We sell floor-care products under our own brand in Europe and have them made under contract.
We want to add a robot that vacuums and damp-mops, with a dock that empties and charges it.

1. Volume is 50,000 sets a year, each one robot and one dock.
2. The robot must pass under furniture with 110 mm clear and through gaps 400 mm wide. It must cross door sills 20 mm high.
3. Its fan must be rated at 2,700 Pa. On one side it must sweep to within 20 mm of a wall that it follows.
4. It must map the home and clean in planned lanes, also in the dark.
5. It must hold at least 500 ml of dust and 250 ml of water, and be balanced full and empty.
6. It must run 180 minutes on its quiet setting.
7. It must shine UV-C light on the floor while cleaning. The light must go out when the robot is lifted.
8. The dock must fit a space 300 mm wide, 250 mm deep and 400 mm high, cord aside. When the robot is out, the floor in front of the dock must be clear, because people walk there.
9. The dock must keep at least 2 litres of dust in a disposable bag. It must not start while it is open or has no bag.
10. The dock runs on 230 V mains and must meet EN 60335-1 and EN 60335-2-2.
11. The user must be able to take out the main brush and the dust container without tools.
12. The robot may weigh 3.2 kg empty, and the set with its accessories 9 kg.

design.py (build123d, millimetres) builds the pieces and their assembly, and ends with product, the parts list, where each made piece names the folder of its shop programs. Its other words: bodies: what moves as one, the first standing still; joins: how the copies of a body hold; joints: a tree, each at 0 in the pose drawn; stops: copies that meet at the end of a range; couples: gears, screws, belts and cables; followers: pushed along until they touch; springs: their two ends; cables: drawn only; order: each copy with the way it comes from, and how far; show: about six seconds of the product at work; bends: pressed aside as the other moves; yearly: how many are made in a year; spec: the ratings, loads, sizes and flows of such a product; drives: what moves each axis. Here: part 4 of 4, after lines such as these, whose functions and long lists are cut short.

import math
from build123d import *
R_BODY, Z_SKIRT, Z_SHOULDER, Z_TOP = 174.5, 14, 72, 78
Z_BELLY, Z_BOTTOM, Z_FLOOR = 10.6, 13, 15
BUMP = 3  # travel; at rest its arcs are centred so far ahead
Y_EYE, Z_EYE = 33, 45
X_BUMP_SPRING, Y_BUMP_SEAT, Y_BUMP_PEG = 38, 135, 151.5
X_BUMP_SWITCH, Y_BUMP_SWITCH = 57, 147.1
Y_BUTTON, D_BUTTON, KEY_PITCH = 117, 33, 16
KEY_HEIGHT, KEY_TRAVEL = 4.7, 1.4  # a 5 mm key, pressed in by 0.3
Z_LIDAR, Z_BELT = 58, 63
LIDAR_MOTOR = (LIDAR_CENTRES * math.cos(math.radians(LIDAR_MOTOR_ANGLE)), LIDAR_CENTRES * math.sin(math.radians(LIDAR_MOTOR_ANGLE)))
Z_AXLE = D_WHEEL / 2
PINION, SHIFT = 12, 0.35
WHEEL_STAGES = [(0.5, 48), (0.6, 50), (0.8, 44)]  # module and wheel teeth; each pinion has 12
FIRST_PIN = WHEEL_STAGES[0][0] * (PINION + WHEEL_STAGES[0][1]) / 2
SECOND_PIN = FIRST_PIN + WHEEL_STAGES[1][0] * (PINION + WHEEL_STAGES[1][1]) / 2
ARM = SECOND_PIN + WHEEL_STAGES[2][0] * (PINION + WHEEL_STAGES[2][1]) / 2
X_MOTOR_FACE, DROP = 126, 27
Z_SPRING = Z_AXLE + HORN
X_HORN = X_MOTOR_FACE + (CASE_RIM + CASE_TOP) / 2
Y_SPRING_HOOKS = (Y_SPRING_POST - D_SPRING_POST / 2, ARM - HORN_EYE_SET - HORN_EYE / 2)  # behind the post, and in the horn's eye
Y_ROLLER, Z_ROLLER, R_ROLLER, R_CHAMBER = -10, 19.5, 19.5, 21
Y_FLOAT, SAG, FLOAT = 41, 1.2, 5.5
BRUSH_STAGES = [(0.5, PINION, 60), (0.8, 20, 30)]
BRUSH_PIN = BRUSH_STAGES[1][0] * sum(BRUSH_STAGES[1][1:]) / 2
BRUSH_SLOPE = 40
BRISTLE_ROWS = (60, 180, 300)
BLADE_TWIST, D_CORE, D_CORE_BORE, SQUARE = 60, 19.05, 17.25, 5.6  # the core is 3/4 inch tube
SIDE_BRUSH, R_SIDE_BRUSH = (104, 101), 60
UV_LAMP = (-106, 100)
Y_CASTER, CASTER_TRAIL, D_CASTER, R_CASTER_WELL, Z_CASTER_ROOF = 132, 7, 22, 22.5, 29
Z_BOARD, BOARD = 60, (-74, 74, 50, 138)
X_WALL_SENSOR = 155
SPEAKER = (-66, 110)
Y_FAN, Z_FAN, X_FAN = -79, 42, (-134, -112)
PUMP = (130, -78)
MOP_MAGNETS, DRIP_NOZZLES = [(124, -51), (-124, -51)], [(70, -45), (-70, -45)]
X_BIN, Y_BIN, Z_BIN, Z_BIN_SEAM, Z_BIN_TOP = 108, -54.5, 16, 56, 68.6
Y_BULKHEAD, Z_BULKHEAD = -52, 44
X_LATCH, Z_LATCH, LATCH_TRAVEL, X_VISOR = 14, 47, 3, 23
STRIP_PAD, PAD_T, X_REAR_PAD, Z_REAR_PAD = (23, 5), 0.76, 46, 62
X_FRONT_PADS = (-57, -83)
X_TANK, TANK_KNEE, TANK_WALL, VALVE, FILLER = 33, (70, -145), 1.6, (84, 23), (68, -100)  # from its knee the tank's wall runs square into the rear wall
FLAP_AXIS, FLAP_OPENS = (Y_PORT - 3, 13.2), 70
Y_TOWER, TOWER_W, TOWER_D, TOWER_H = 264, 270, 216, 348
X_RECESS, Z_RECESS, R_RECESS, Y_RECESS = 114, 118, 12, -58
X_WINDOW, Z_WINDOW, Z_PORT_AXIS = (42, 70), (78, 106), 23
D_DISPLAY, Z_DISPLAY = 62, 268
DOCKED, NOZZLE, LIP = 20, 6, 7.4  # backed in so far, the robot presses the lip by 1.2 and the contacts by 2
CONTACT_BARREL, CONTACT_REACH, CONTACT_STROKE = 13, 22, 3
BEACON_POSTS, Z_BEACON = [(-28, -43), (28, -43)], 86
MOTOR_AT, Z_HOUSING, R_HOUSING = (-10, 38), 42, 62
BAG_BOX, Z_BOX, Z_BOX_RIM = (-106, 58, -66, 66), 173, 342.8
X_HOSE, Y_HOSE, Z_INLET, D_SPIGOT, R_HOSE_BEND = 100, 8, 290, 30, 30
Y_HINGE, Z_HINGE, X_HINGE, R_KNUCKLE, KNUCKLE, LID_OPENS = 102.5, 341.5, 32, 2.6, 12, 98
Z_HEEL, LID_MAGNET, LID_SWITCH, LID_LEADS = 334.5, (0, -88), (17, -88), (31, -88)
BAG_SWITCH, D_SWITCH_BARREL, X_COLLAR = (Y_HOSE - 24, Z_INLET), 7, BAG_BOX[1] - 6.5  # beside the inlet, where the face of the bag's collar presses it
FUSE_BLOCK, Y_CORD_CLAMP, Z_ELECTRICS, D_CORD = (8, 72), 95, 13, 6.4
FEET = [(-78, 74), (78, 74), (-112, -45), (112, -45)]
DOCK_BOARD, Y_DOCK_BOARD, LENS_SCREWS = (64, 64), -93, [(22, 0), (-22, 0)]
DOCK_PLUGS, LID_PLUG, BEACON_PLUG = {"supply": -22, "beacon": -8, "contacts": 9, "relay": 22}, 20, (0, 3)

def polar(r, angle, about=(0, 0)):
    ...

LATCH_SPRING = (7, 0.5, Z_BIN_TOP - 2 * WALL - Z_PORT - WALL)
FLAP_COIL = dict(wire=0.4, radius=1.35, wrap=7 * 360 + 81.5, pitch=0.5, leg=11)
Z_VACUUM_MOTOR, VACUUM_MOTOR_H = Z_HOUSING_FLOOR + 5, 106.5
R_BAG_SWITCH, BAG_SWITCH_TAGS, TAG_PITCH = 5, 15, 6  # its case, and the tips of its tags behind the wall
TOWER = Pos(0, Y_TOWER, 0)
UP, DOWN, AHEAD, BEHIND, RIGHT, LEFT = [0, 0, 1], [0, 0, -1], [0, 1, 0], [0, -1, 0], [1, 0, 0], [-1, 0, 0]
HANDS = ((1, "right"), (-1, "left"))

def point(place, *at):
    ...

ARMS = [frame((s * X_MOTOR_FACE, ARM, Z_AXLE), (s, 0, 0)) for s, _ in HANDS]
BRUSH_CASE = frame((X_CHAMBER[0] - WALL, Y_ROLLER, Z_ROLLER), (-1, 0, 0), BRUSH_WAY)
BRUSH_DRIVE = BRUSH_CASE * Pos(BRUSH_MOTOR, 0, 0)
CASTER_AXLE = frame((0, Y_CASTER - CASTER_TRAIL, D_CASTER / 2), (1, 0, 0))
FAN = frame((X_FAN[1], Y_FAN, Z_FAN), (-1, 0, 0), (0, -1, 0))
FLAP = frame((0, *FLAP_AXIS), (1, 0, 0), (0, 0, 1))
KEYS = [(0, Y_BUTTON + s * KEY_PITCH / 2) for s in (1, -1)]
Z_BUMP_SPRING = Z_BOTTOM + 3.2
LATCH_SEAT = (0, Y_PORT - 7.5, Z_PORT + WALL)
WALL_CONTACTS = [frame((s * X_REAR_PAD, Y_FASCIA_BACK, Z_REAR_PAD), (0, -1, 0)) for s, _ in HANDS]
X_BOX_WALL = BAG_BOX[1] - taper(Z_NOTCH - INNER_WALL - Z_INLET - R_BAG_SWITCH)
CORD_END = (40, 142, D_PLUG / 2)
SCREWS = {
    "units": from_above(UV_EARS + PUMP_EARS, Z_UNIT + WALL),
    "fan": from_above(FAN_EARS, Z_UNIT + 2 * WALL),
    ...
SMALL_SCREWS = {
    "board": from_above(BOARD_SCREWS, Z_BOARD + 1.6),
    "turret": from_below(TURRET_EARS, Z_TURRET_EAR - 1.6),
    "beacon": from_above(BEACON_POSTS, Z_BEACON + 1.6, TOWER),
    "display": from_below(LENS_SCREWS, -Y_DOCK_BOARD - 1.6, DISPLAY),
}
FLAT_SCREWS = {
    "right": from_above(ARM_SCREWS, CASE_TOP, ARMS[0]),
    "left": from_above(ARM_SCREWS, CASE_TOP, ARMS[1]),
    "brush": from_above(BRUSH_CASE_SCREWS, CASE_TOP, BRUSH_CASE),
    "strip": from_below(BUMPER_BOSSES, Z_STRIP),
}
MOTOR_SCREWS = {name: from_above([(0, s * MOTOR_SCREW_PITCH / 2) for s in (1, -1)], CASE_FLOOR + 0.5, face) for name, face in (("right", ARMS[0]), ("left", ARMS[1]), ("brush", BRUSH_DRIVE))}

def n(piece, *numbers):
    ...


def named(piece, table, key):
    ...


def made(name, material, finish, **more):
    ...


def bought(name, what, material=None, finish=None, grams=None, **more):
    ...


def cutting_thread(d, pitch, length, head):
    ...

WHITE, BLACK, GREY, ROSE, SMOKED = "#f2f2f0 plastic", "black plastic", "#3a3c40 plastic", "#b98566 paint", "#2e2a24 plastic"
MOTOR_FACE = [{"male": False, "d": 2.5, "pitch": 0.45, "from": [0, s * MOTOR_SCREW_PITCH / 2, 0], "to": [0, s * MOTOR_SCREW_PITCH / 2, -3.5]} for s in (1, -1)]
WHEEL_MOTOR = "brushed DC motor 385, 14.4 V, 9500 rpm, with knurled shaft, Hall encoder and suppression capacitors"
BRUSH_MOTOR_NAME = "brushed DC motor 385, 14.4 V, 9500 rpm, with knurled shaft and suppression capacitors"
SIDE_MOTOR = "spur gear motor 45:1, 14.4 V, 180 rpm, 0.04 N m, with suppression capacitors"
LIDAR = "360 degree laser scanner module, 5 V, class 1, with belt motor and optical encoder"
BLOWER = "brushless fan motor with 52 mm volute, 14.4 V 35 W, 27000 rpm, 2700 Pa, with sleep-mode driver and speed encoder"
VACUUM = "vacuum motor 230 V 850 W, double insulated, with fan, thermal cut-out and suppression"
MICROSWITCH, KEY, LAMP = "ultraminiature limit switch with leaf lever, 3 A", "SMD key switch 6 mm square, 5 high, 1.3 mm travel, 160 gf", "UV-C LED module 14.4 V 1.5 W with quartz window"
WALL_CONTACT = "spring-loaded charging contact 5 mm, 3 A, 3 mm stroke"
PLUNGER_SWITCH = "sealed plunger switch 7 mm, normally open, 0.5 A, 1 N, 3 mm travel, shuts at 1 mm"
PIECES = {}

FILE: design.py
for entry in [
    made("Chassis", "ABS", BLACK), made("Bottom cover", "ABS", BLACK), made("Top frame", "ABS", WHITE), made("Top panel", "ABS", WHITE),
    made("Rear rim", "ABS", ROSE), made("Front rim", "ABS", ROSE), made("Bumper", "ABS", WHITE), made("Receiver window", "PC", BLACK),
    made("Right bumper strip", "ABS", BLACK), made("Left bumper strip", "ABS", BLACK), made("Bumper spring", "stainless steel 304", "stainless steel"),
    made("Turret disc", "aluminium 5052-H32", "#c08f62 anodised aluminium"), made("Button", "PC", "#b4b8b8 plastic"), made("Main board", "FR4", "green"),
    made("Turret cover", "ABS", "#c49a7c paint"), made("Caster fork", "PA6", BLACK), made("Caster roller", "acetal (POM)", BLACK), made("Ballast", "galvanised steel DX51D", "zinc steel"),
    made("Wheel arm", "ABS", GREY), made("Right arm cover", "acetal (POM)", GREY), made("Left arm cover", "acetal (POM)", GREY),
    made("Motor pinion", "acetal (POM)", "ivory plastic"), made("First cluster gear", "PA6", "ivory plastic"), made("Second cluster gear", "acetal (POM)", "white plastic"),
    made("Output gear", "PA6", "ivory plastic"), made("Wheel hub", "ABS", GREY), made("Tyre", "rubber NR", "black rubber"),
    made("Right wheel hood", "ABS", GREY), made("Left wheel hood", "ABS", GREY), made("Wheel spring", "stainless steel 304", "stainless steel"),
    made("Brush deck", "ABS", GREY), made("Brush guard", "ABS", "#5f8fb0 plastic"), made("Scraper", "rubber EPDM", "black rubber"), made("Duct boot", "rubber EPDM", "black rubber"),
    made("Brush gear case", "ABS", GREY), made("Brush gear cover", "PA6", GREY), made("Brush cluster gear", "PA6", "ivory plastic"), made("Brush gear", "acetal (POM)", "white plastic"),
    made("Roller core", "aluminium 6061-T6", "aluminium"), made("Roller blades", "rubber EPDM", "#5f8fb0 rubber"), made("Roller drive end", "ABS", GREY), made("Roller idle end", "ABS", GREY),
    made("Bearing cap", "ABS", "#5f8fb0 plastic"), made("Side brush", "TPE", "black rubber"), made("Fan gasket", "foam", "black foam"),
    made("Mop carrier", "ABS", GREY), made("Mop cloth", "felt", "#8fa3b5 felt"),
    made("Container tub", "PC", SMOKED), made("Container cover", "PC", SMOKED), made("Dust hatch", "PC", SMOKED), made("Hatch seal", "foam", "black foam"), made("Fill plug", "silicone", "grey rubber"),
    made("Latch", "ABS", BLACK), made("Latch spring", "stainless steel 304", "stainless steel"), made("Discharge flap", "ABS", "#2f6ea5 plastic"),
    made("Flap spring", "stainless steel 304", "stainless steel", flexible=True), made("Inlet flap", "rubber EPDM", "black rubber"), made("Contact pad", "brass C260", "nickel"),
    made("Tower base", "ABS V0", BLACK), made("Fascia", "PC V0", BLACK), made("Nozzle seal", "rubber EPDM", "black rubber"),
    made("Beacon board", "FR4", "green"), made("Motor housing", "PP V0", GREY), made("Motor cup", "rubber EPDM", "black rubber"), made("Motor collar", "rubber EPDM", "black rubber"),
    made("Exhaust filter", "foam", "grey foam"), made("Lower shell", "ABS V0", WHITE), made("Upper shell", "ABS V0", WHITE), made("Display lens", "acrylic", BLACK),
    made("Dock board", "FR4", "black"), made("Deck gasket", "foam", "black foam"), made("Bag box", "ABS", WHITE), made("Inlet tube", "ABS", GREY),
    made("Tower lid", "ABS", WHITE), made("Lid seal", "foam", "grey foam"),
    bought("Key switch", KEY, "PBT", BLACK, 0.2), bought("Key plunger", KEY, "PBT", BLACK, 0.04),
    bought("Battery", "lithium-ion battery pack 14.4 V 5.2 Ah, 4S2P 18650, with protection, thermistor and keyed plug", "steel", "blue plastic", 400),
    bought("Caster axle", "steel axle 3 x 24, knurled at one end", "steel", "steel", 1.3), bought("Caster washer", "large washer ISO 7093 3.2 x 9 x 0.8", "steel", "zinc steel", 0.35),
    bought("Wheel motor", WHEEL_MOTOR, "steel", "zinc steel", 80, threads=MOTOR_FACE), bought("Wheel motor shaft", WHEEL_MOTOR, "steel", "steel", 1.4),
    bought("Brush motor", BRUSH_MOTOR_NAME, "steel", "zinc steel", 75, threads=MOTOR_FACE), bought("Brush motor shaft", BRUSH_MOTOR_NAME, "steel", "steel", 1.4),
    bought("Gear pin", "ISO2338 2x14"), bought("Hinge pin", "ISO 8745 grooved pin 2 x 24", "steel", "steel", 0.6), bought("Roller pin", "ISO 8745 grooved pin 3 x 16", "steel", "steel", 0.9),
    bought("Flap shaft", "stainless steel hinge shaft 2 x 70, knurled at one end", "stainless steel 304", "stainless steel", 1.7),
    bought("Output bush", "sintered bronze bush 8 x 12 x 8", "sintered bronze", "bronze", 3.4), bought("Roller bush", "sintered bronze bush 3 x 6 x 4", "sintered bronze", "bronze", 0.6),
    bought("Microswitch", MICROSWITCH, "PBT", BLACK, 0.5), bought("Microswitch lever", MICROSWITCH, "stainless steel 301", "stainless steel", 0.06, flexible=True),
    bought("Bristle row", "nylon strip brush 8.5 high, cut to length", "PA6", BLACK, 2),
    bought("Side brush gearmotor", SIDE_MOTOR, "steel", "white plastic", 48), bought("Side brush gearmotor shaft", SIDE_MOTOR, "acetal (POM)", "white plastic", 1.2),
    bought("Lidar base", LIDAR, "ABS", BLACK, 95), bought("Lidar head", LIDAR, "ABS", "#a9c3d2 plastic", 62), bought("Lidar window", LIDAR, "PC", BLACK, 10),
    bought("Lidar motor pulley", LIDAR, "acetal (POM)", "orange plastic", 1), bought("Lidar belt", "round drive belt 1.5 mm, endless, 200 long", "rubber NBR", "orange rubber", 0.5, flexible=True),
    bought("Suction fan", BLOWER, "PBT", BLACK, 95), bought("Suction fan impeller", BLOWER, "PBT", "ivory plastic", 15),
    bought("Fan mount", "rubber washer 3.2 x 7 x 1.5", "rubber EPDM", "black rubber", 0.1),
    bought("Water pump", "micro diaphragm pump 5 V 1 W with check valve", "PP", "white plastic", 24),
    bought("Water spigot", "bulkhead tube fitting 3 mm", "ABS", "white plastic", 0.3), bought("Drip nozzle", "drip nozzle 3 mm barb", "ABS", "white plastic", 0.2),
    bought("Tank valve", "duckbill valve 7 mm", "silicone", "red rubber", 0.3),
    bought("UV lamp", LAMP, "aluminium", "aluminium", 18), bought("UV lamp window", LAMP, "glass", "clear", 1.3),
    bought("Cliff sensor", "infrared cliff sensor module 3.3 V", "PC", BLACK, 3), bought("Wall sensor", "infrared wall distance sensor module 3.3 V", "PC", BLACK, 4),
    bought("Speaker", "mylar voice speaker 28 mm, 8 ohm 1 W", "steel", "zinc steel", 5.5),
    bought("Bay contact", "spring-loaded charging contact 5 mm, 3 A, short", "brass", "gold", 0.7),
    bought("Wall contact", WALL_CONTACT, "brass", "gold", 1.3), bought("Wall contact pin", WALL_CONTACT, "brass", "gold", 1.2),
    bought("Magnet", "MAGNET 10x3"), bought("Catch plate", "steel striker disc 10 x 3", "steel", "zinc steel", 1.8),
    bought("HEPA filter", "pleated HEPA filter 54 x 47 x 10", "PP", "white", 8), bought("Foot", "FOOT 8x2"),
    bought("Power supply", "switch-mode supply module 2 x 3 inch, 100-240 V to 24 V 1.25 A", "circuit board", "green", 68),
    bought("Motor relay", "solid state relay 25 A, 24 to 380 V AC, control 3 to 32 V DC", "PBT", "white plastic", 103),
    bought("Mains relay", "power relay 16 A 250 V AC, normally open, 5 V 80 mA coil with diode, on a carrier with screw terminals", "PBT", BLACK, 22),
    bought("Fused terminal block", "two-pole terminal block with fuse, 230 V T6.3 A", "PA6", "ivory plastic", 22),
    bought("Cord clamp", "cord grip for 6.4 mm cord", "PA6", "white plastic", 0.5),
    bought("Mains plug", "moulded CEE 7/17 mains plug 10 A on 2 m cord 2 x 0.75 mm2", "PVC", "white plastic", 145),
    bought("Dust hose", "flexible suction hose 28.4 mm bore", "rubber EPDM", "grey rubber", 95),
    bought("Vacuum motor", VACUUM, "steel", "zinc steel", 930), bought("Vacuum motor rotor", VACUUM, "steel", "aluminium", 420),
    bought("Dust bag", "nonwoven dust bag 2.6 litres with card collar", "fabric", "white fabric", 28),
    bought("Lid switch", "reed switch 16 x 4, 0.5 A", "ABS", BLACK, 0.6),
    bought("Bag switch", PLUNGER_SWITCH, "PBT", BLACK, 1.6), bought("Bag switch plunger", PLUNGER_SWITCH, "PBT", BLACK, 0.06),
    bought("Screw", "TAPPING 2.9x9.5"), bought("Small screw", "TAPPING 2.2x6.5"), bought("Relay screw", "TAPPING 3.5x13"), bought("Motor screw", "ISO7045 M2.5x6"), bought("Motor washer", "DIN137 M2.5"),
    bought("Switch screw", "pan head thread-forming screw 1.7 x 10", "steel", "zinc steel", 0.15, threads=cutting_thread(1.7, 0.6, 10, 1.7)),
    bought("Flat screw", "ISO 7050 countersunk tapping screw ST2.2 x 9.5", "steel", "zinc steel", 0.25, threads=cutting_thread(2.2, 0.8, 9.5, 4.1)),
    bought("Cover screw", "ISO 7050 countersunk tapping screw ST2.9 x 9.5", "steel", "zinc steel", 0.45, threads=cutting_thread(2.9, 1.1, 9.5, 5.8)),
]:
    PIECES |= entry

screws = lambda key: named("Screw", SCREWS, key)
small_screws = lambda key: named("Small screw", SMALL_SCREWS, key)
flat_screws = lambda key: named("Flat screw", FLAT_SCREWS, key)
motor_screws = lambda key: named("Motor screw", MOTOR_SCREWS, key)
motor_washers = lambda key: named("Motor washer", MOTOR_SCREWS, key)
one = lambda *pieces: [f"{piece}-1" for piece in pieces]

BODIES = {
    "tower": one("Tower base"),
    "robot": one("Chassis", "Bottom cover", "Top frame", "Top panel", "Rear rim", "Turret cover", "Turret disc", "Main board", "Battery", "Right wheel hood", "Left wheel hood",
                 "Duct boot", "Side brush gearmotor", "Lidar base", "Lidar belt", "Suction fan", "Fan gasket", "Water pump", "Water spigot", "UV lamp", "UV lamp window", "Speaker",
                 "Mop carrier", "Mop cloth", "Ballast")
    + [c for piece in ("Bumper spring", "Key switch", "Wheel spring", "Fan mount", "Drip nozzle", "Wall sensor", "Bay contact") for c in n(piece, 1, 2)]
    + [c for piece in ("Microswitch", "Microswitch lever", "Switch screw", "Cliff sensor", "Magnet", "Cover screw") for c in n(piece, 1, 2, 3, 4)]
    + [c for key in ("units", "fan", "hoods", "ballast", "side motor", "lidar", "frame") for c in screws(key)] + small_screws("board") + small_screws("turret"),
    "bumper": one("Bumper", "Front rim", "Receiver window", "Right bumper strip", "Left bumper strip") + flat_screws("strip"),
    "button": one("Button"),
    "start key": ["Key plunger-1"],
    "home key": ["Key plunger-2"],
    "caster": one("Caster fork", "Caster axle", "Caster washer") + screws("caster"),
    "caster roller": one("Caster roller"),
    "brush deck": one("Brush deck", "Brush guard", "Scraper", "Brush gear case", "Brush gear cover", "Brush motor", "Bearing cap", "Roller bush")
    + ["Gear pin-5", "Output bush-3"] + flat_screws("brush") + motor_screws("brush") + motor_washers("brush"),
    "brush motor": ["Brush motor shaft-1", "Motor pinion-3"],
    "brush cluster": one("Brush cluster gear"),
    "main brush": one("Brush gear", "Roller core", "Roller blades", "Roller drive end", "Roller idle end", "Roller pin") + n("Bristle row", 1, 2, 3),
    "side brush": one("Side brush", "Side brush gearmotor shaft") + screws("side brush"),
    "lidar": one("Lidar head", "Lidar window"),
    "lidar motor": one("Lidar motor pulley"),
    "fan": one("Suction fan impeller"),
    "container": one("Container tub", "Container cover", "Dust hatch", "Hatch seal", "Fill plug", "Tank valve", "HEPA filter", "Latch spring", "Flap shaft", "Flap spring", "Inlet flap") + n("Contact pad", 1, 2, 3, 4),
    "latch": one("Latch"),
    "discharge flap": one("Discharge flap"),
    "tower lid": one("Tower lid", "Lid seal") + ["Magnet-5"] + n("Hinge pin", 1, 2),
    "tower fan": one("Vacuum motor rotor"),
    "right contact": ["Wall contact pin-1"],
    "left contact": ["Wall contact pin-2"],
}


def hinge(name, on, at, axis, **more):
    return {"name": name, "type": "hinge", "on": on, "moves": name, "at": list(at), "axis": axis, **more}


def slide(name, on, at, axis, travel, **more):
    return {"name": name, "type": "slide", "on": on, "moves": name, "at": list(at), "axis": axis, "range": [0, travel], **more}


def put(what, way=UP, travel=30, **more):
    return {"put": what if isinstance(what, list) else [what], "from": list(way), "travel": travel, **more}


def start(what):
    return {"put": what if isinstance(what, list) else [what]}


def group(name, *steps):
    return {"group": name, "steps": list(steps)}


JOINTS = [
    {"name": "travel", "type": "turn-slide", "on": "tower", "moves": "robot", "at": [0, 0, 0], "axis": BEHIND, "about": UP, "range": {"slide": [-DOCKED, 300], "turn": [0, 360]},
     "loose": True, "after": {"travel.slide": 250, "travel.turn": 180}},  # the wheels drive it anywhere on the floor
    slide("bumper", "robot", (0, R_BODY, Z_EYE), BEHIND, BUMP),
    slide("button", "robot", (0, Y_BUTTON, Z_TOP), DOWN, KEY_TRAVEL, holds_by=["Button-1", "Key plunger-1"]),  # the keys' springs lift it; it also rocks, so that each is pressed alone
    *[slide(name, "robot", (*at, Z_BOARD + 3), DOWN, KEY_TRAVEL) for name, at in zip(("start key", "home key"), KEYS)],
    hinge("caster", "robot", (0, Y_CASTER, Z_CASTER_ROOF), UP, holds_by="load"),
    hinge("caster roller", "caster", point(CASTER_AXLE, 0, 0, 0), RIGHT),
    hinge("brush deck", "robot", (0, Y_FLOAT, Z_ROLLER), LEFT, range=[-SAG, FLOAT], lifted=True),
    hinge("main brush", "brush deck", (0, Y_ROLLER, Z_ROLLER), RIGHT),
    hinge("brush cluster", "brush deck", point(BRUSH_CASE, BRUSH_PIN, 0, 8), RIGHT),
    hinge("brush motor", "brush deck", point(BRUSH_DRIVE, 0, 0, 0), RIGHT),
    hinge("side brush", "robot", (*SIDE_BRUSH, Z_FLOOR), UP),
    hinge("lidar", "robot", (0, 0, 70), UP),
    hinge("lidar motor", "robot", (*LIDAR_MOTOR, Z_LIDAR), UP),
    hinge("fan", "robot", point(FAN, 0, 0, 15), LEFT),
    slide("container", "robot", (0, Y_BIN, Z_FAN), BEHIND, 130, comes_out=True, after={"latch": LATCH_TRAVEL}),
    slide("latch", "container", LATCH_SEAT, DOWN, LATCH_TRAVEL),
    hinge("discharge flap", "container", (0, *FLAP_AXIS), RIGHT, range=[0, FLAP_OPENS], holds_by="load"),
    hinge("tower lid", "tower", (0, Y_TOWER + Y_HINGE, Z_HINGE), LEFT, range=[0, LID_OPENS], holds_by="hand"),
    hinge("tower fan", "tower", point(TOWER, *MOTOR_AT, Z_VACUUM_MOTOR + 20), UP),
]
STOPS = [
    {"joint": "bumper", "at": 0, "between": ["Right bumper strip-1", "Chassis-1"]}, {"joint": "bumper", "at": BUMP, "between": ["Right bumper strip-1", "Bottom cover-1"]},
    {"joint": "button", "at": 0, "between": ["Button-1", "Top panel-1"]}, {"joint": "button", "at": KEY_TRAVEL, "between": ["Button-1", "Top frame-1"]},
    {"joint": "brush deck", "at": -SAG, "between": ["Brush deck-1", "Bottom cover-1"]}, {"joint": "brush deck", "at": FLOAT, "between": ["Brush deck-1", "Chassis-1"]},
    {"joint": "latch", "at": 0, "between": ["Latch-1", "Container cover-1"]}, {"joint": "latch", "at": LATCH_TRAVEL, "between": ["Latch-1", "Container tub-1"]},
    *[{"joint": "discharge flap", "at": angle, "between": ["Discharge flap-1", "Container tub-1"]} for angle in (0, FLAP_OPENS)],
    {"joint": "tower lid", "at": 0, "between": ["Tower lid-1", "Bag box-1"]}, {"joint": "tower lid", "at": LID_OPENS, "between": ["Tower lid-1", "Bag box-1"]},
]
COUPLES = [
    {"follows": "brush cluster", "drive": "main brush", "ratio": -BRUSH_STAGES[1][2] / BRUSH_STAGES[1][1], "between": ["Brush cluster gear-1", "Brush gear-1"]},
    {"follows": "brush motor", "drive": "brush cluster", "ratio": -BRUSH_STAGES[0][2] / PINION, "between": ["Motor pinion-3", "Brush cluster gear-1"]},
    {"follows": "lidar motor", "drive": "lidar", "between": ["Lidar motor pulley-1", "Lidar head-1"], "belt": "Lidar belt-1"},
]
FOLLOWERS = [{"joint": name, "between": [f"Key plunger-{k}", "Button-1"], "toward": -1} for k, name in enumerate(("start key", "home key"), 1)]
DRIVES = [
    {"joint": "main brush", "by": one("Brush motor", "Brush motor shaft"), "rated": 0.05, "peak": 0.15, "speed": 7200},
    {"joint": "side brush", "by": one("Side brush gearmotor", "Side brush gearmotor shaft"), "rated": 0.04, "peak": 0.1, "speed": 1080},
    {"joint": "lidar", "by": one("Lidar base", "Lidar motor pulley"), "rated": 0.003, "peak": 0.015, "speed": 1800},
    {"joint": "fan", "by": one("Suction fan", "Suction fan impeller"), "rated": 0.009, "peak": 0.015, "speed": 162000},
    {"joint": "tower fan", "by": one("Vacuum motor", "Vacuum motor rotor"), "rated": 0.17, "peak": 0.4, "speed": 180000},
]
SPRINGS = [
    {"copy": "Latch spring-1", "from": ["container", list(LATCH_SEAT)], "to": ["latch", [*LATCH_SEAT[:2], LATCH_SEAT[2] + LATCH_SPRING[2]]]},
    {"copy": "Flap spring-1", "from": ["container", point(FLAP, -3, FLAP_COIL["leg"] - 0.4, -1.8)], "to": ["discharge flap", point(FLAP, FLAP_COIL["leg"], -FLAP_COIL["radius"], 1.8)]},
]
JOINS = [[a, b, how] for how, pairs in {
    "glue": [one("Top panel", "Top frame"), one("Rear rim", "Top frame"), one("Front rim", "Bumper"), one("Receiver window", "Bumper"), one("Turret disc", "Turret cover"),
             one("Speaker", "Chassis"), one("Fan gasket", "Suction fan"), one("Duct boot", "Chassis"), one("Water spigot", "Chassis"), one("Mop cloth", "Mop carrier"),
             one("Scraper", "Brush guard"), one("Hatch seal", "Dust hatch"), one("Inlet flap", "Container tub"), one("Roller drive end", "Roller core"), one("Roller idle end", "Roller core"), one("Nozzle seal", "Fascia"),
             one("Display lens", "Upper shell"), one("Lid switch", "Bag box"), one("Bag switch", "Bag box"), one("Lid seal", "Tower lid"), one("Deck gasket", "Lower shell"), ["Magnet-5", "Tower lid-1"],
             *[[c, "Chassis-1"] for c in n("Drip nozzle", 1, 2) + n("Cliff sensor", 1, 2, 3, 4) + n("Wall sensor", 1, 2) + n("Magnet", 1, 2) + n("Bay contact", 1, 2)],
             *[[c, "Mop carrier-1"] for c in n("Magnet", 3, 4)], *[[c, "Roller blades-1"] for c in n("Bristle row", 1, 2, 3)],
             *[[c, "Container cover-1"] for c in n("Contact pad", 1, 2)], *[[c, "Container tub-1"] for c in n("Contact pad", 3, 4)],
             one("Inlet tube", "Bag box"), one("Catch plate", "Bag box"), *[[c, "Fascia-1"] for c in n("Wall contact", 1, 2)],
             *[[c, "Tower base-1"] for c in n("Foot", *range(1, len(FEET) + 1))]],
    "weld": [one("Container cover", "Container tub"), one("Brush gear case", "Brush deck")],  # on a hot plate, in a nest that locates the halves
    "solder": [[c, "Main board-1"] for c in n("Key switch", 1, 2)],
    "press": [one("Caster axle", "Caster fork"), one("Roller pin", "Roller idle end"), one("Roller bush", "Bearing cap"), one("Flap shaft", "Container tub"),
              one("Fill plug", "Container cover"), one("Hatch seal", "Container cover"), one("Tank valve", "Container tub"), one("Exhaust filter", "Motor housing"),
              one("Dust hose", "Fascia"), one("Dust hose", "Inlet tube"), one("Dust bag", "Inlet tube"), ["Gear pin-5", "Brush gear case-1"], ["Output bush-3", "Brush gear case-1"],
              ["Motor pinion-3", "Brush motor shaft-1"], *[[c, "Tower lid-1"] for c in n("Hinge pin", 1, 2)]],
    "snap": [one("Brush guard", "Brush deck")],
    "overmould": [one("Roller blades", "Roller core")],
    "magnet": [["Magnet-3", "Magnet-1"], ["Magnet-4", "Magnet-2"]],
}.items() for a, b in pairs]

WHEEL_STEPS = []
for k, (s, hand) in enumerate(HANDS, 1):
    arm, cover, hood = f"Wheel arm-{k}", f"{hand.title()} arm cover-1", f"{hand.title()} wheel hood-1"
    motor, shaft, pinion, first, second, output, bush, hub, tyre = (f"{piece}-{k}" for piece in (
        "Wheel motor", "Wheel motor shaft", "Motor pinion", "First cluster gear", "Second cluster gear", "Output gear", "Output bush", "Wheel hub", "Tyre"))
    pins, place, out, inward = n("Gear pin", 2 * k - 1, 2 * k), ARMS[k - 1], [s, 0, 0], [-s, 0, 0]
    BODIES |= {f"{hand} arm": [arm, cover, motor, bush, *pins, *flat_screws(hand), *motor_screws(hand), *motor_washers(hand)], f"{hand} motor": [shaft, pinion], f"{hand} first cluster": [first],
               f"{hand} second cluster": [second], f"{hand} wheel": [output, hub, tyre, *screws(f"{hand} hub")]}
    JOINTS.append(hinge(f"{hand} arm", "robot", point(place, 0, 0, 0), RIGHT, range=[0, DROP], lifted=True))
    train = [("wheel", ARM, output), ("second cluster", SECOND_PIN, second), ("first cluster", FIRST_PIN, first), ("motor", 0, pinion)]
    JOINTS += [hinge(f"{hand} {name}", f"{hand} arm", point(place, -reach, 0, 5), RIGHT) for name, reach, _ in train]
    COUPLES += [{"follows": f"{hand} {b[0]}", "drive": f"{hand} {a[0]}", "ratio": -teeth / PINION, "between": [b[2], a[2]]} for a, b, (_, teeth) in zip(train, train[1:], WHEEL_STAGES[::-1])]
    JOINTS.append(slide(f"{hand} contact", "tower", point(WALL_CONTACTS[k - 1], 0, 0, CONTACT_BARREL), AHEAD, CONTACT_STROKE))
    FOLLOWERS.append({"joint": f"{hand} contact", "between": [f"Wall contact pin-{k}", f"Contact pad-{3 - k}"], "toward": -1})
    STOPS += [{"joint": f"{hand} contact", "at": at, "between": [f"Wall contact pin-{k}", f"Wall contact-{k}"]} for at in (0, CONTACT_STROKE)]
    STOPS += [{"joint": f"{hand} arm", "at": angle, "between": [cover, hood]} for angle in (0, DROP)]
    DRIVES.insert(k - 1, {"joint": f"{hand} wheel", "by": [motor, shaft], "rated": 0.3, "peak": 0.9, "speed": 480})
    SPRINGS += [{"copy": f"Wheel spring-{k}", "from": ["robot", [s * X_HORN, Y_SPRING_HOOKS[0], Z_SPRING]], "to": [f"{hand} arm", [s * X_HORN, Y_SPRING_HOOKS[1], Z_SPRING]]},
                {"copy": f"Bumper spring-{k}", "from": ["robot", [s * X_BUMP_SPRING, Y_BUMP_SEAT, Z_BUMP_SPRING]], "to": ["bumper", [s * X_BUMP_SPRING, Y_BUMP_PEG, Z_BUMP_SPRING]]}]
    JOINS += [[c, arm, "press"] for c in (bush, *pins)] + [[pinion, shaft, "press"], [tyre, hub, "press"]]
    WHEEL_STEPS += [
        group(f"{hand} tyred hub", start(hub), put(tyre, inward)),
        group(f"{hand} wheel module", start(arm), put([bush, *pins], out), put([motor, shaft], inward, 50), put(motor_washers(hand), out), put(motor_screws(hand), out),
              put(pinion, out), put(output, out, 40), put(first, out), put(second, out), put(cover, out), put(flat_screws(hand), out), put(f"@{hand} tyred hub", inward, 70), put(screws(f"{hand} hub"), inward)),
        put(f"@{hand} wheel module", UP, 80), put(hood, UP, 60), put([f"Microswitch-{k + 2}", f"Microswitch lever-{k + 2}"]), put(f"Switch screw-{k + 2}"), put(f"Wheel spring-{k}"),
    ]

ROBOT_STEPS = [
    start("Chassis-1"),
    put(n("Cliff sensor", 1, 2, 3, 4) + n("Wall sensor", 1, 2) + n("Drip nozzle", 1, 2) + n("Fan mount", 1, 2) + n("Bay contact", 1, 2) + one("Speaker", "Water pump", "Water spigot"), UP, 60),
    put(["Microswitch-1", "Microswitch lever-1"], UP, 60), put(["Microswitch-2", "Microswitch lever-2"], UP, 60), put(one("UV lamp", "UV lamp window"), UP, 60),
    put(screws("units") + n("Switch screw", 1, 2), UP, 60), put(n("Magnet", 1, 2), DOWN),
    group("fan unit", start(one("Suction fan", "Suction fan impeller")), put("Fan gasket-1", RIGHT)), put("@fan unit", UP, 70), put(screws("fan"), UP, 60),
    *WHEEL_STEPS, put(screws("hoods"), UP, 50),
    group("caster unit", start("Caster fork-1"), put("Caster roller-1", DOWN), put("Caster axle-1", RIGHT, 40)), put("@caster unit", DOWN, 45), put("Caster washer-1"), put(screws("caster")),
    put("Ballast-1", UP, 50), put(screws("ballast"), UP, 60),
    group("brush unit", start("Brush deck-1"), put("Brush gear case-1", LEFT), put(["Output bush-3", "Gear pin-5"], LEFT), put(one("Brush motor", "Brush motor shaft"), RIGHT, 14),
          put(motor_washers("brush"), LEFT), put(motor_screws("brush"), LEFT), put("Brush gear-1", LEFT, 40), put("Brush cluster gear-1", LEFT), put("Motor pinion-3", LEFT), put("Brush gear cover-1", LEFT), put(flat_screws("brush"), LEFT)),
    put("@brush unit", DOWN, 65), {"put": ["Duct boot-1"], "path": [[0, -3.2, 0], [0, 0, 40]]},
    put(one("Side brush gearmotor", "Side brush gearmotor shaft"), UP, 70), put(screws("side motor"), UP, 60),
    group("scanner", start(one("Lidar base", "Lidar head", "Lidar window", "Lidar motor pulley")), {"put": ["Lidar belt-1"], "in_place": "wound"}),  # the module comes with its belt stretched on
    put("@scanner", UP, 45), put(screws("lidar"), UP, 45),
    group("keyed board", start("Main board-1"), put(n("Key switch", 1) + n("Key plunger", 1)), put(n("Key switch", 2) + n("Key plunger", 2))), put("@keyed board"), put(small_screws("board")),
    group("container unit", start("Container tub-1"), put("Discharge flap-1", BEHIND), put("Flap spring-1", BEHIND), put("Flap shaft-1", RIGHT, 80), put("Tank valve-1", AHEAD),
          {"put": ["Inlet flap-1"], "path": [[0, -5, 0], [0, 0, 40]]}, put(n("Contact pad", 3, 4), AHEAD), put("Latch spring-1"), put("Latch-1"), put("Container cover-1"),
          put(n("Contact pad", 1, 2), BEHIND), put("HEPA filter-1", UP, 60), group("sealed hatch", start("Dust hatch-1"), put("Hatch seal-1", DOWN)), put("@sealed hatch"), put("Fill plug-1")),
    put("@container unit", BEHIND, 140),
    group("top", start("Top frame-1"), put("Turret cover-1", DOWN, 90), put(small_screws("turret"), DOWN), put("Turret disc-1")), put("@top", UP, 90), put(screws("frame"), DOWN, 65),
    group("bumper unit", start("Bumper-1"), put("Receiver window-1", BEHIND), put("Front rim-1")), put("@bumper unit", AHEAD, 200),
    put(one("Right bumper strip", "Left bumper strip"), DOWN), put(flat_screws("strip"), DOWN), put(n("Bumper spring", 1, 2), DOWN),
    put("Button-1"), put("Top panel-1"), put("Rear rim-1"),
    put("Battery-1", DOWN, 55), put("Bottom cover-1", DOWN), put(n("Cover screw", 1, 2, 3, 4), DOWN),
    group("capped end", start("Bearing cap-1"), put("Roller bush-1", LEFT)),
    group("roller", start("Roller core-1"), put("Roller blades-1", RIGHT, 170),  # vulcanised on the core, not pushed on
          *[put(f"Bristle row-{k}", (0, *polar(1, BRUSH_SLOPE + a + BLADE_TWIST / 2))) for k, a in enumerate(BRISTLE_ROWS, 1)],
          put("Roller drive end-1", LEFT), put("Roller idle end-1", RIGHT), put("Roller pin-1", RIGHT), put("@capped end", RIGHT)),
    {"put": ["@roller"], "path": [[5.8, 0, 0], [0, 0, -45]]}, group("guard", start("Brush guard-1"), put("Scraper-1", DOWN)), put("@guard", DOWN),
    put("Side brush-1", DOWN), put(screws("side brush"), DOWN),
    group("mop", start("Mop carrier-1"), put(n("Magnet", 3, 4)), put("Mop cloth-1", DOWN)), put("@mop", DOWN),
]
ORDER = [
    start("Tower base-1"), put(n("Foot", *range(1, len(FEET) + 1)), DOWN),
    put(one("Power supply", "Motor relay", "Mains relay", "Fused terminal block", "Cord clamp", "Mains plug")), put(screws("supply") + screws("electrics") + n("Relay screw", 1, 2), UP, 40),
    group("recess", start("Fascia-1"), *[put(n("Wall contact", k) + n("Wall contact pin", k), AHEAD) for k in (1, 2)], put("Nozzle seal-1", BEHIND)),
    put("@recess", UP, 130), put(screws("fascia"), UP, 130),
    put("Beacon board-1", UP, 50), put(small_screws("beacon"), UP, 50), {"put": ["Dust hose-1"], "path": [[0, 14, 0], [0, 0, 150]]},
    put("Motor housing-1", UP, 280), put(screws("housing"), UP, 140), put(one("Motor cup", "Exhaust filter"), UP, 140), put(one("Vacuum motor", "Vacuum motor rotor"), UP, 140), put("Motor collar-1"),
    put("Lower shell-1", UP, 320), put(screws("lower shell")), put("Deck gasket-1"),
    group("display", start("Display lens-1"), put("Dock board-1", AHEAD), put(small_screws("display"), AHEAD)),
    group("upper part", start("Upper shell-1"), {"put": ["@display"], "path": [[0, 20, 0], [0, 0, 120]]}), put("@upper part", UP, 150), put(screws("upper shell"), UP, 180),
    group("sealed lid", start("Tower lid-1"), put(["Lid seal-1", "Magnet-5"], DOWN)),
    group("switched box", start("Bag box-1"), put(one("Catch plate", "Lid switch")), put(one("Bag switch", "Bag switch plunger"), RIGHT, 85)), put("@switched box", UP, 180), put(screws("bag box"), UP, 180),
    {"put": ["Inlet tube-1"], "path": [[-25, 0, 0], [0, 0, 80]]}, {"put": ["Dust bag-1"], "path": [[-10, 0, 0], [0, 0, 170]]},
    put("@sealed lid"), put("Hinge pin-1", RIGHT, 70), put("Hinge pin-2", LEFT, 70),
    group("whole robot", *ROBOT_STEPS), put("@whole robot", BEHIND, 250),
]

# Supply rails and what they feed:
#   230 V, 4 A: plug > cord clamp > fused terminal block > power supply, and > motor relay > vacuum motor > mains relay (the lid switch, the bag switch and the dock board hold both relays off)
#   24 V, 1.25 A: power supply > dock board (2 A fuse) > wall contacts > rear pads > front pads > bay contacts > charger on the main board
#   5 V, 0.3 A on the dock board: its controller, the display's lamps, the two relays' inputs and the beacon board
#   14.4 V, 6 A fuse: battery > main board > two wheel bridges (2 A each), switches for brush motor (2 A), side brush and UV lamp (off while a drop switch is open or a front cliff sensor sees no floor), and the fan's own driver (2.4 A)
#   5 V, 1.5 A on the main board, from the battery or the dock (the dock switches it on, the controller holds it on or lets it go): lidar, pump, amplifier; 3.3 V, 0.6 A: controller, radio and mapping module, encoders, cliff and wall sensors, bumper switches
PLUGS = {"battery": (-40, 55), "brush": (-54, 55), "rear contacts": (-26, 55), "fan": (-12, 55), "lidar": (8, 55), "pump": (26, 55), "speaker": (-56, 133),
         "right wheel": (69, 74), "left wheel": (-69, 74), "side brush": (69, 91), "lamp": (-69, 91), "right sensors": (69, 114), "left sensors": (-69, 114)}


def cable(d, finish, *points, body="robot", first=None, shift=0):
    """A lead through points on one body; its first point may lie on another. Several cores in one sleeve are one lead"""
    at = [Vector(x, y + shift, z) for x, y, z in points]
    ways = [(at[min(k + 1, len(at) - 1)] - at[max(k - 1, 0)]).normalized() for k in range(len(at))]
    return {"d": d, "finish": finish, "through": [[first if first and not k else body, [round(v, 2) for v in p], [round(v, 3) for v in w]] for k, (p, w) in enumerate(zip(at, ways))]}


def to_plug(name, offset=0):
    """A pin of a plug on the main board; the rows run along the board's edges."""
    x, y = PLUGS[name]
    return (x, y + offset, Z_BOARD + 6) if abs(x) > 60 else (x + offset, y, Z_BOARD + 6)


def twin(d, ends, *points, apart=LEFT, terminals=3, **more):
    """A red and a black lead that run side by side from two terminals to two pins."""
    spread = [terminals] + [d] * (len(points) - 1)
    return [cable(d, finish, *[Vector(p) + Vector(apart) * s * gap / 2 for p, gap in zip(points, spread)], end, **more) for s, finish, end in zip((1, -1), (RED, DARK), ends)]


def pin_pair(name, red=-1, black=1):
    return to_plug(name, red), to_plug(name, black)


def to_dock(name, offset=0):
    return [(DOCK_PLUGS[name] + offset, Y_DOCK_BOARD - 1, Z_DISPLAY - DOCK_BOARD[1] / 2 + z) for z in (-10, 1)]


def to_bag_switch(s):
    return X_BOX_WALL + BAG_SWITCH_TAGS, BAG_SWITCH[0] + s * TAG_PITCH / 2, BAG_SWITCH[1]


def tower_cable(d, finish, *points):
    return cable(d, finish, *points, body="tower", shift=Y_TOWER)


RED, DARK, TUBE = "red rubber", "black rubber", "clear"
CABLES = [
    *twin(2, pin_pair("battery", -5, 2.5), (-40, 57.5, 55), (-40, 51, 55.5), (-40, 46, 60), (-40, 46, 68), terminals=7),  # without the slack that lets the plug out of the well
    cable(1.6, RED, point(BRUSH_DRIVE, 0, -10, -42.8), (-36, 22, 60), (-47, 42, 68), to_plug("brush", -1.25), first="brush deck"),
    cable(1.6, DARK, point(BRUSH_DRIVE, 0, 10, -42.8), (-34, 19, 52), (-34, 22, 60), (-45, 42, 68), to_plug("brush", 1.25), first="brush deck"),
    *twin(1.6, pin_pair("lidar", 1, -3), (0, 24.5, 53), (3, 34, 52), (7, 46, 57), (8, 47, 68), apart=RIGHT),
    *twin(1.6, pin_pair("fan", -3.75, -1.25), (-128, -62, 68), (-126, -47, 70.5), (-105, -44.5, 69), (-85, -36, 67), (-70, 10, 69), (-36, 42, 71.5), apart=(0.7, -0.7, 0)),
    *twin(1.2, pin_pair("pump", -0.75, 0.75), (130, -68.5, 40), (126, -50, 48), (112, -44, 56), (88, -36, 63), (70, 20, 67), (40, 46, 69), apart=(-0.7, -0.7, 0)),
    *twin(1.2, pin_pair("side brush"), (102, 99, 60), (95, 92, 66), (80, 91, 69), apart=BEHIND, terminals=16),
    *twin(1.2, pin_pair("lamp"), (*UV_LAMP, 26), (-101, 98, 45), (-82, 92, 68), apart=BEHIND),
    *twin(1.2, pin_pair("speaker", -0.625, 0.625), (*SPEAKER, 21), (-66, 120, 36), (-66, 140, 50), (-64, 143, 67)),
    *[cable(1.5, finish, (x, -45, Z_BULKHEAD), (x, -40, 54), (-60 - k, -20, 63), (-52 - k, 20, 67), (-34, 44, 69 - k / 2), end)
      for k, x, finish, end in zip((0, 3), X_FRONT_PADS, (RED, DARK), pin_pair("rear contacts", -2, 2))],
    cable(3, TUBE, (VALVE[0], -43, VALVE[1]), (90, -41, 30), (102, -44, 44), (120, -47, 62), (125.5, -66, 69), (PUMP[0] - 4.5, PUMP[1], 63)),
    cable(3, TUBE, (PUMP[0] + 4.5, PUMP[1], 63), (134, -64, 70), (119, -43.5, 69), (92, -44, 56), (72, -45, 36), (*DRIP_NOZZLES[0], 22)),
    cable(3, TUBE, (72, -45, 36), (58, -38, 52), (40, -36, 54.5), (-40, -36, 54.5), (-60, -39, 52), (-70, -44, 38), (*DRIP_NOZZLES[1], 22)),
    cable(1.2, RED, (-X_REAR_PAD, -167.3, Z_REAR_PAD), (-X_REAR_PAD, -155, Z_REAR_PAD), (-58, -120, 52), (X_FRONT_PADS[0], -64, Z_BULKHEAD), (X_FRONT_PADS[0], -54.6, Z_BULKHEAD), body="container"),
    cable(1.2, DARK, (X_REAR_PAD, -167.3, Z_REAR_PAD), (X_REAR_PAD, -160, Z_REAR_PAD), (32, -151.5, 61), (10, -149, 60), (-70, -100, 48), (X_FRONT_PADS[1], -63, Z_BULKHEAD),
          (X_FRONT_PADS[1], -54.6, Z_BULKHEAD), body="container"),
]
for s, hand in HANDS:
    side = lambda *points: [(s * x, y, z) for x, y, z in points]
    sensors = f"{hand} sensors"
    CABLES += [
        *twin(1.4, pin_pair(f"{hand} wheel", 5, 3), *side((82, ARM, Z_AXLE + 9.6), (77, 57, 48), (78, 63, 60), (77, 71, 69)), apart=AHEAD, first=f"{hand} arm"),
        cable(2, DARK, *side((82, ARM, Z_AXLE - 9.6), (77, 52, 32), (77, 53, 48), (78, 59, 60), (77, 67, 69)), to_plug(f"{hand} wheel", -3), first=f"{hand} arm"),
        *twin(1, pin_pair(sensors, -9, 5), *side((135, 88, 43.4), (133, 90, 51), (125, 87, 62), (108, 84, 67), (90, 96, 70), (78, 103, 70)), terminals=10),
        cable(1.5, DARK, *side((X_WALL_SENSOR, Y_EYE, 58), (153, 45, 63), (147, 64, 65), (136, 82, 66), (95, 104, 69)), to_plug(sensors, -7)),
        cable(1.5, DARK, *side((156, -2, 26), (156, 2, 45), (154, 16, 62), (149, 45, 68), (145, 68, 68), (134, 86, 68), (96, 109, 70)), to_plug(sensors, -5)),
        cable(1.5, DARK, *side((60, 131, 26), (66, 128, 37), (77, 120, 50), (78, 118, 67)), to_plug(sensors, -3)),
        *twin(1, pin_pair(sensors, -1, 9), *side((X_BUMP_SWITCH, 142.1, 20.9), (57, 140, 28), (59, 141, 45), (60, 142, 67), (65, 130, 71)), terminals=10),
        tower_cable(1.5, RED if s > 0 else DARK, *side((X_REAR_PAD, -51.3, Z_REAR_PAD), (44, -40, 68), (36, -31, 84), (30, -34, 110), (12, -60, 140), (8, -80, 160), (8, -80, 180)), *to_dock("contacts", -2 * s)),
    ]
CABLES += [
    tower_cable(D_CORD, "white rubber", CORD_END, (22, 140, 18.5), (6, 129, 17), (0, 111, 16), (0, Y_CORD_CLAMP, 15.6), (0, 82, 17)),  # 2 m long
    tower_cable(3, DARK, (-11, 66, 22), (-34, 60, 26), (-70, 52, 32), (-88, 39, 24)),
    tower_cable(2.2, "brown rubber", (27, 68, 22), (36, 67, 27), (46, 63, 30)),
    tower_cable(2.2, "brown rubber", (46, 37.3, 30), (30, 41, 32), (21, 58, 35), (18, 68, 44), (18, 68, 53), (22, 50, 60), (21, 26, 62)),
    tower_cable(2.2, "blue rubber", (0, 62, 22), (-4, 56, 23.5), (-10, 51.5, 23.5), (-14, 46, 22)),
    tower_cable(1.5, DARK, (-34, 26, 22), (-26, 19, 27), (0, 20, 34), (30, 24, 37), (60, 24.5, 38.5), (82, 27, 42), (93, 33, 41), (99.5, 35.5, 31)),  # the coil, beside the motor relay's input
    tower_cable(2.2, "blue rubber", (-9, 42, 27), (0, 46, 30), (15, 60, 35), (15, 70, 44), (15, 70, 53), (-20, 76, 58), (-46, 52, 60), (-41, 26, 62)),
    tower_cable(2.2, RED, (-96, -28, 24), (-90, -32, 45), (-78, -32, 100), (-20, -58, 140), (-4, -80, 160), (-4, -80, 180), *to_dock("supply")),
    tower_cable(1.5, DARK, (97.3, 37.3, 31), (92, 36, 45), (76, 26, 58), (70, -10, 84), (60, -32, 115), (16, -56, 142), (4, -80, 160), (4, -80, 180), *to_dock("relay")),
    tower_cable(1.5, DARK, (0, BEACON_POSTS[0][1] + BEACON_PLUG[1], Z_BEACON + 1.6), (0, -40, 110), (0, -58, 140), (0, -80, 160), (0, -80, 180), *to_dock("beacon")),
    tower_cable(1.2, DARK, (LID_SWITCH[0] + 8, LID_SWITCH[1] - 1.5, 333), (30, -88.6, 332), (LID_LEADS[0], LID_LEADS[1] - 0.6, 326), (24, -93.6, 310), (LID_PLUG - 1, -94, 299)),
    tower_cable(1.2, RED, (LID_SWITCH[0] + 8, LID_SWITCH[1] + 1.5, 333), (30, -87.4, 332), (LID_LEADS[0], LID_LEADS[1] + 0.6, 326), (42, -80, 317), (70, -58, 305), (80, -24, 296), to_bag_switch(1)),
    tower_cable(1.2, RED, to_bag_switch(-1), (78, -28, 291), (70, -58, 301), (42, -82, 311), (25, -92, 308), (LID_PLUG + 1, -94, 299)),
]

product = {
    "name": "Robot vacuum and mop with self-emptying dock",
    "yearly": 50000,
    "pieces": PIECES,
    "bodies": BODIES,
    "joins": JOINS,
    "joints": JOINTS,
    "stops": STOPS,
    "couples": COUPLES,
    "followers": FOLLOWERS,
    "drives": DRIVES,
    "springs": SPRINGS,
    "bends": [[c, "Bumper-1"] for c in n("Microswitch lever", 1, 2)] + [one("Duct boot", "Brush deck"), one("Duct boot", "Container tub"), one("Nozzle seal", "Container tub")],
    "cables": CABLES,
    "order": ORDER,
    "show": [
        {"move": {"lidar": 360, "fan": 360}, "seconds": 0.4, "steady": True},
        {"move": {"travel.slide": 270, "right wheel": 436, "left wheel": 436, "caster roller": 1406, "lidar": 1080, "side brush": 540, "main brush": -720, "fan": 1440}, "seconds": 1.3},
        {"move": {"travel.turn": 180, "right wheel": -147, "left wheel": 1019, "caster": 90, "lidar": 1800, "side brush": 1080, "main brush": -1440, "fan": 2520}, "seconds": 1.3},
        {"move": {"travel.slide": -DOCKED, "right wheel": 321, "left wheel": 1487, "caster": 180, "caster roller": -104, "lidar": 2520, "side brush": 1620, "main brush": -2160, "fan": 3600}, "seconds": 1.5},
        {"move": {"tower fan": 1440, "discharge flap": FLAP_OPENS}, "seconds": 0.6},
        {"move": {"tower fan": 2160, "discharge flap": 0}, "seconds": 0.3},
        {"move": {"tower lid": LID_OPENS}, "seconds": 0.9},
    ],
    "spec": {"size": [2 * R_BODY, None, TOWER_H], "grams": 7800, "volts": 230, "watts": 880,
             "flows": [{"of": "air", "bar": 0.2, "in": point(TOWER, 0, Y_RECESS - 3, Z_PORT_AXIS), "out": point(TOWER, BAG_BOX[1] - 12, Y_HOSE, Z_INLET), "bore": 18}]},
}
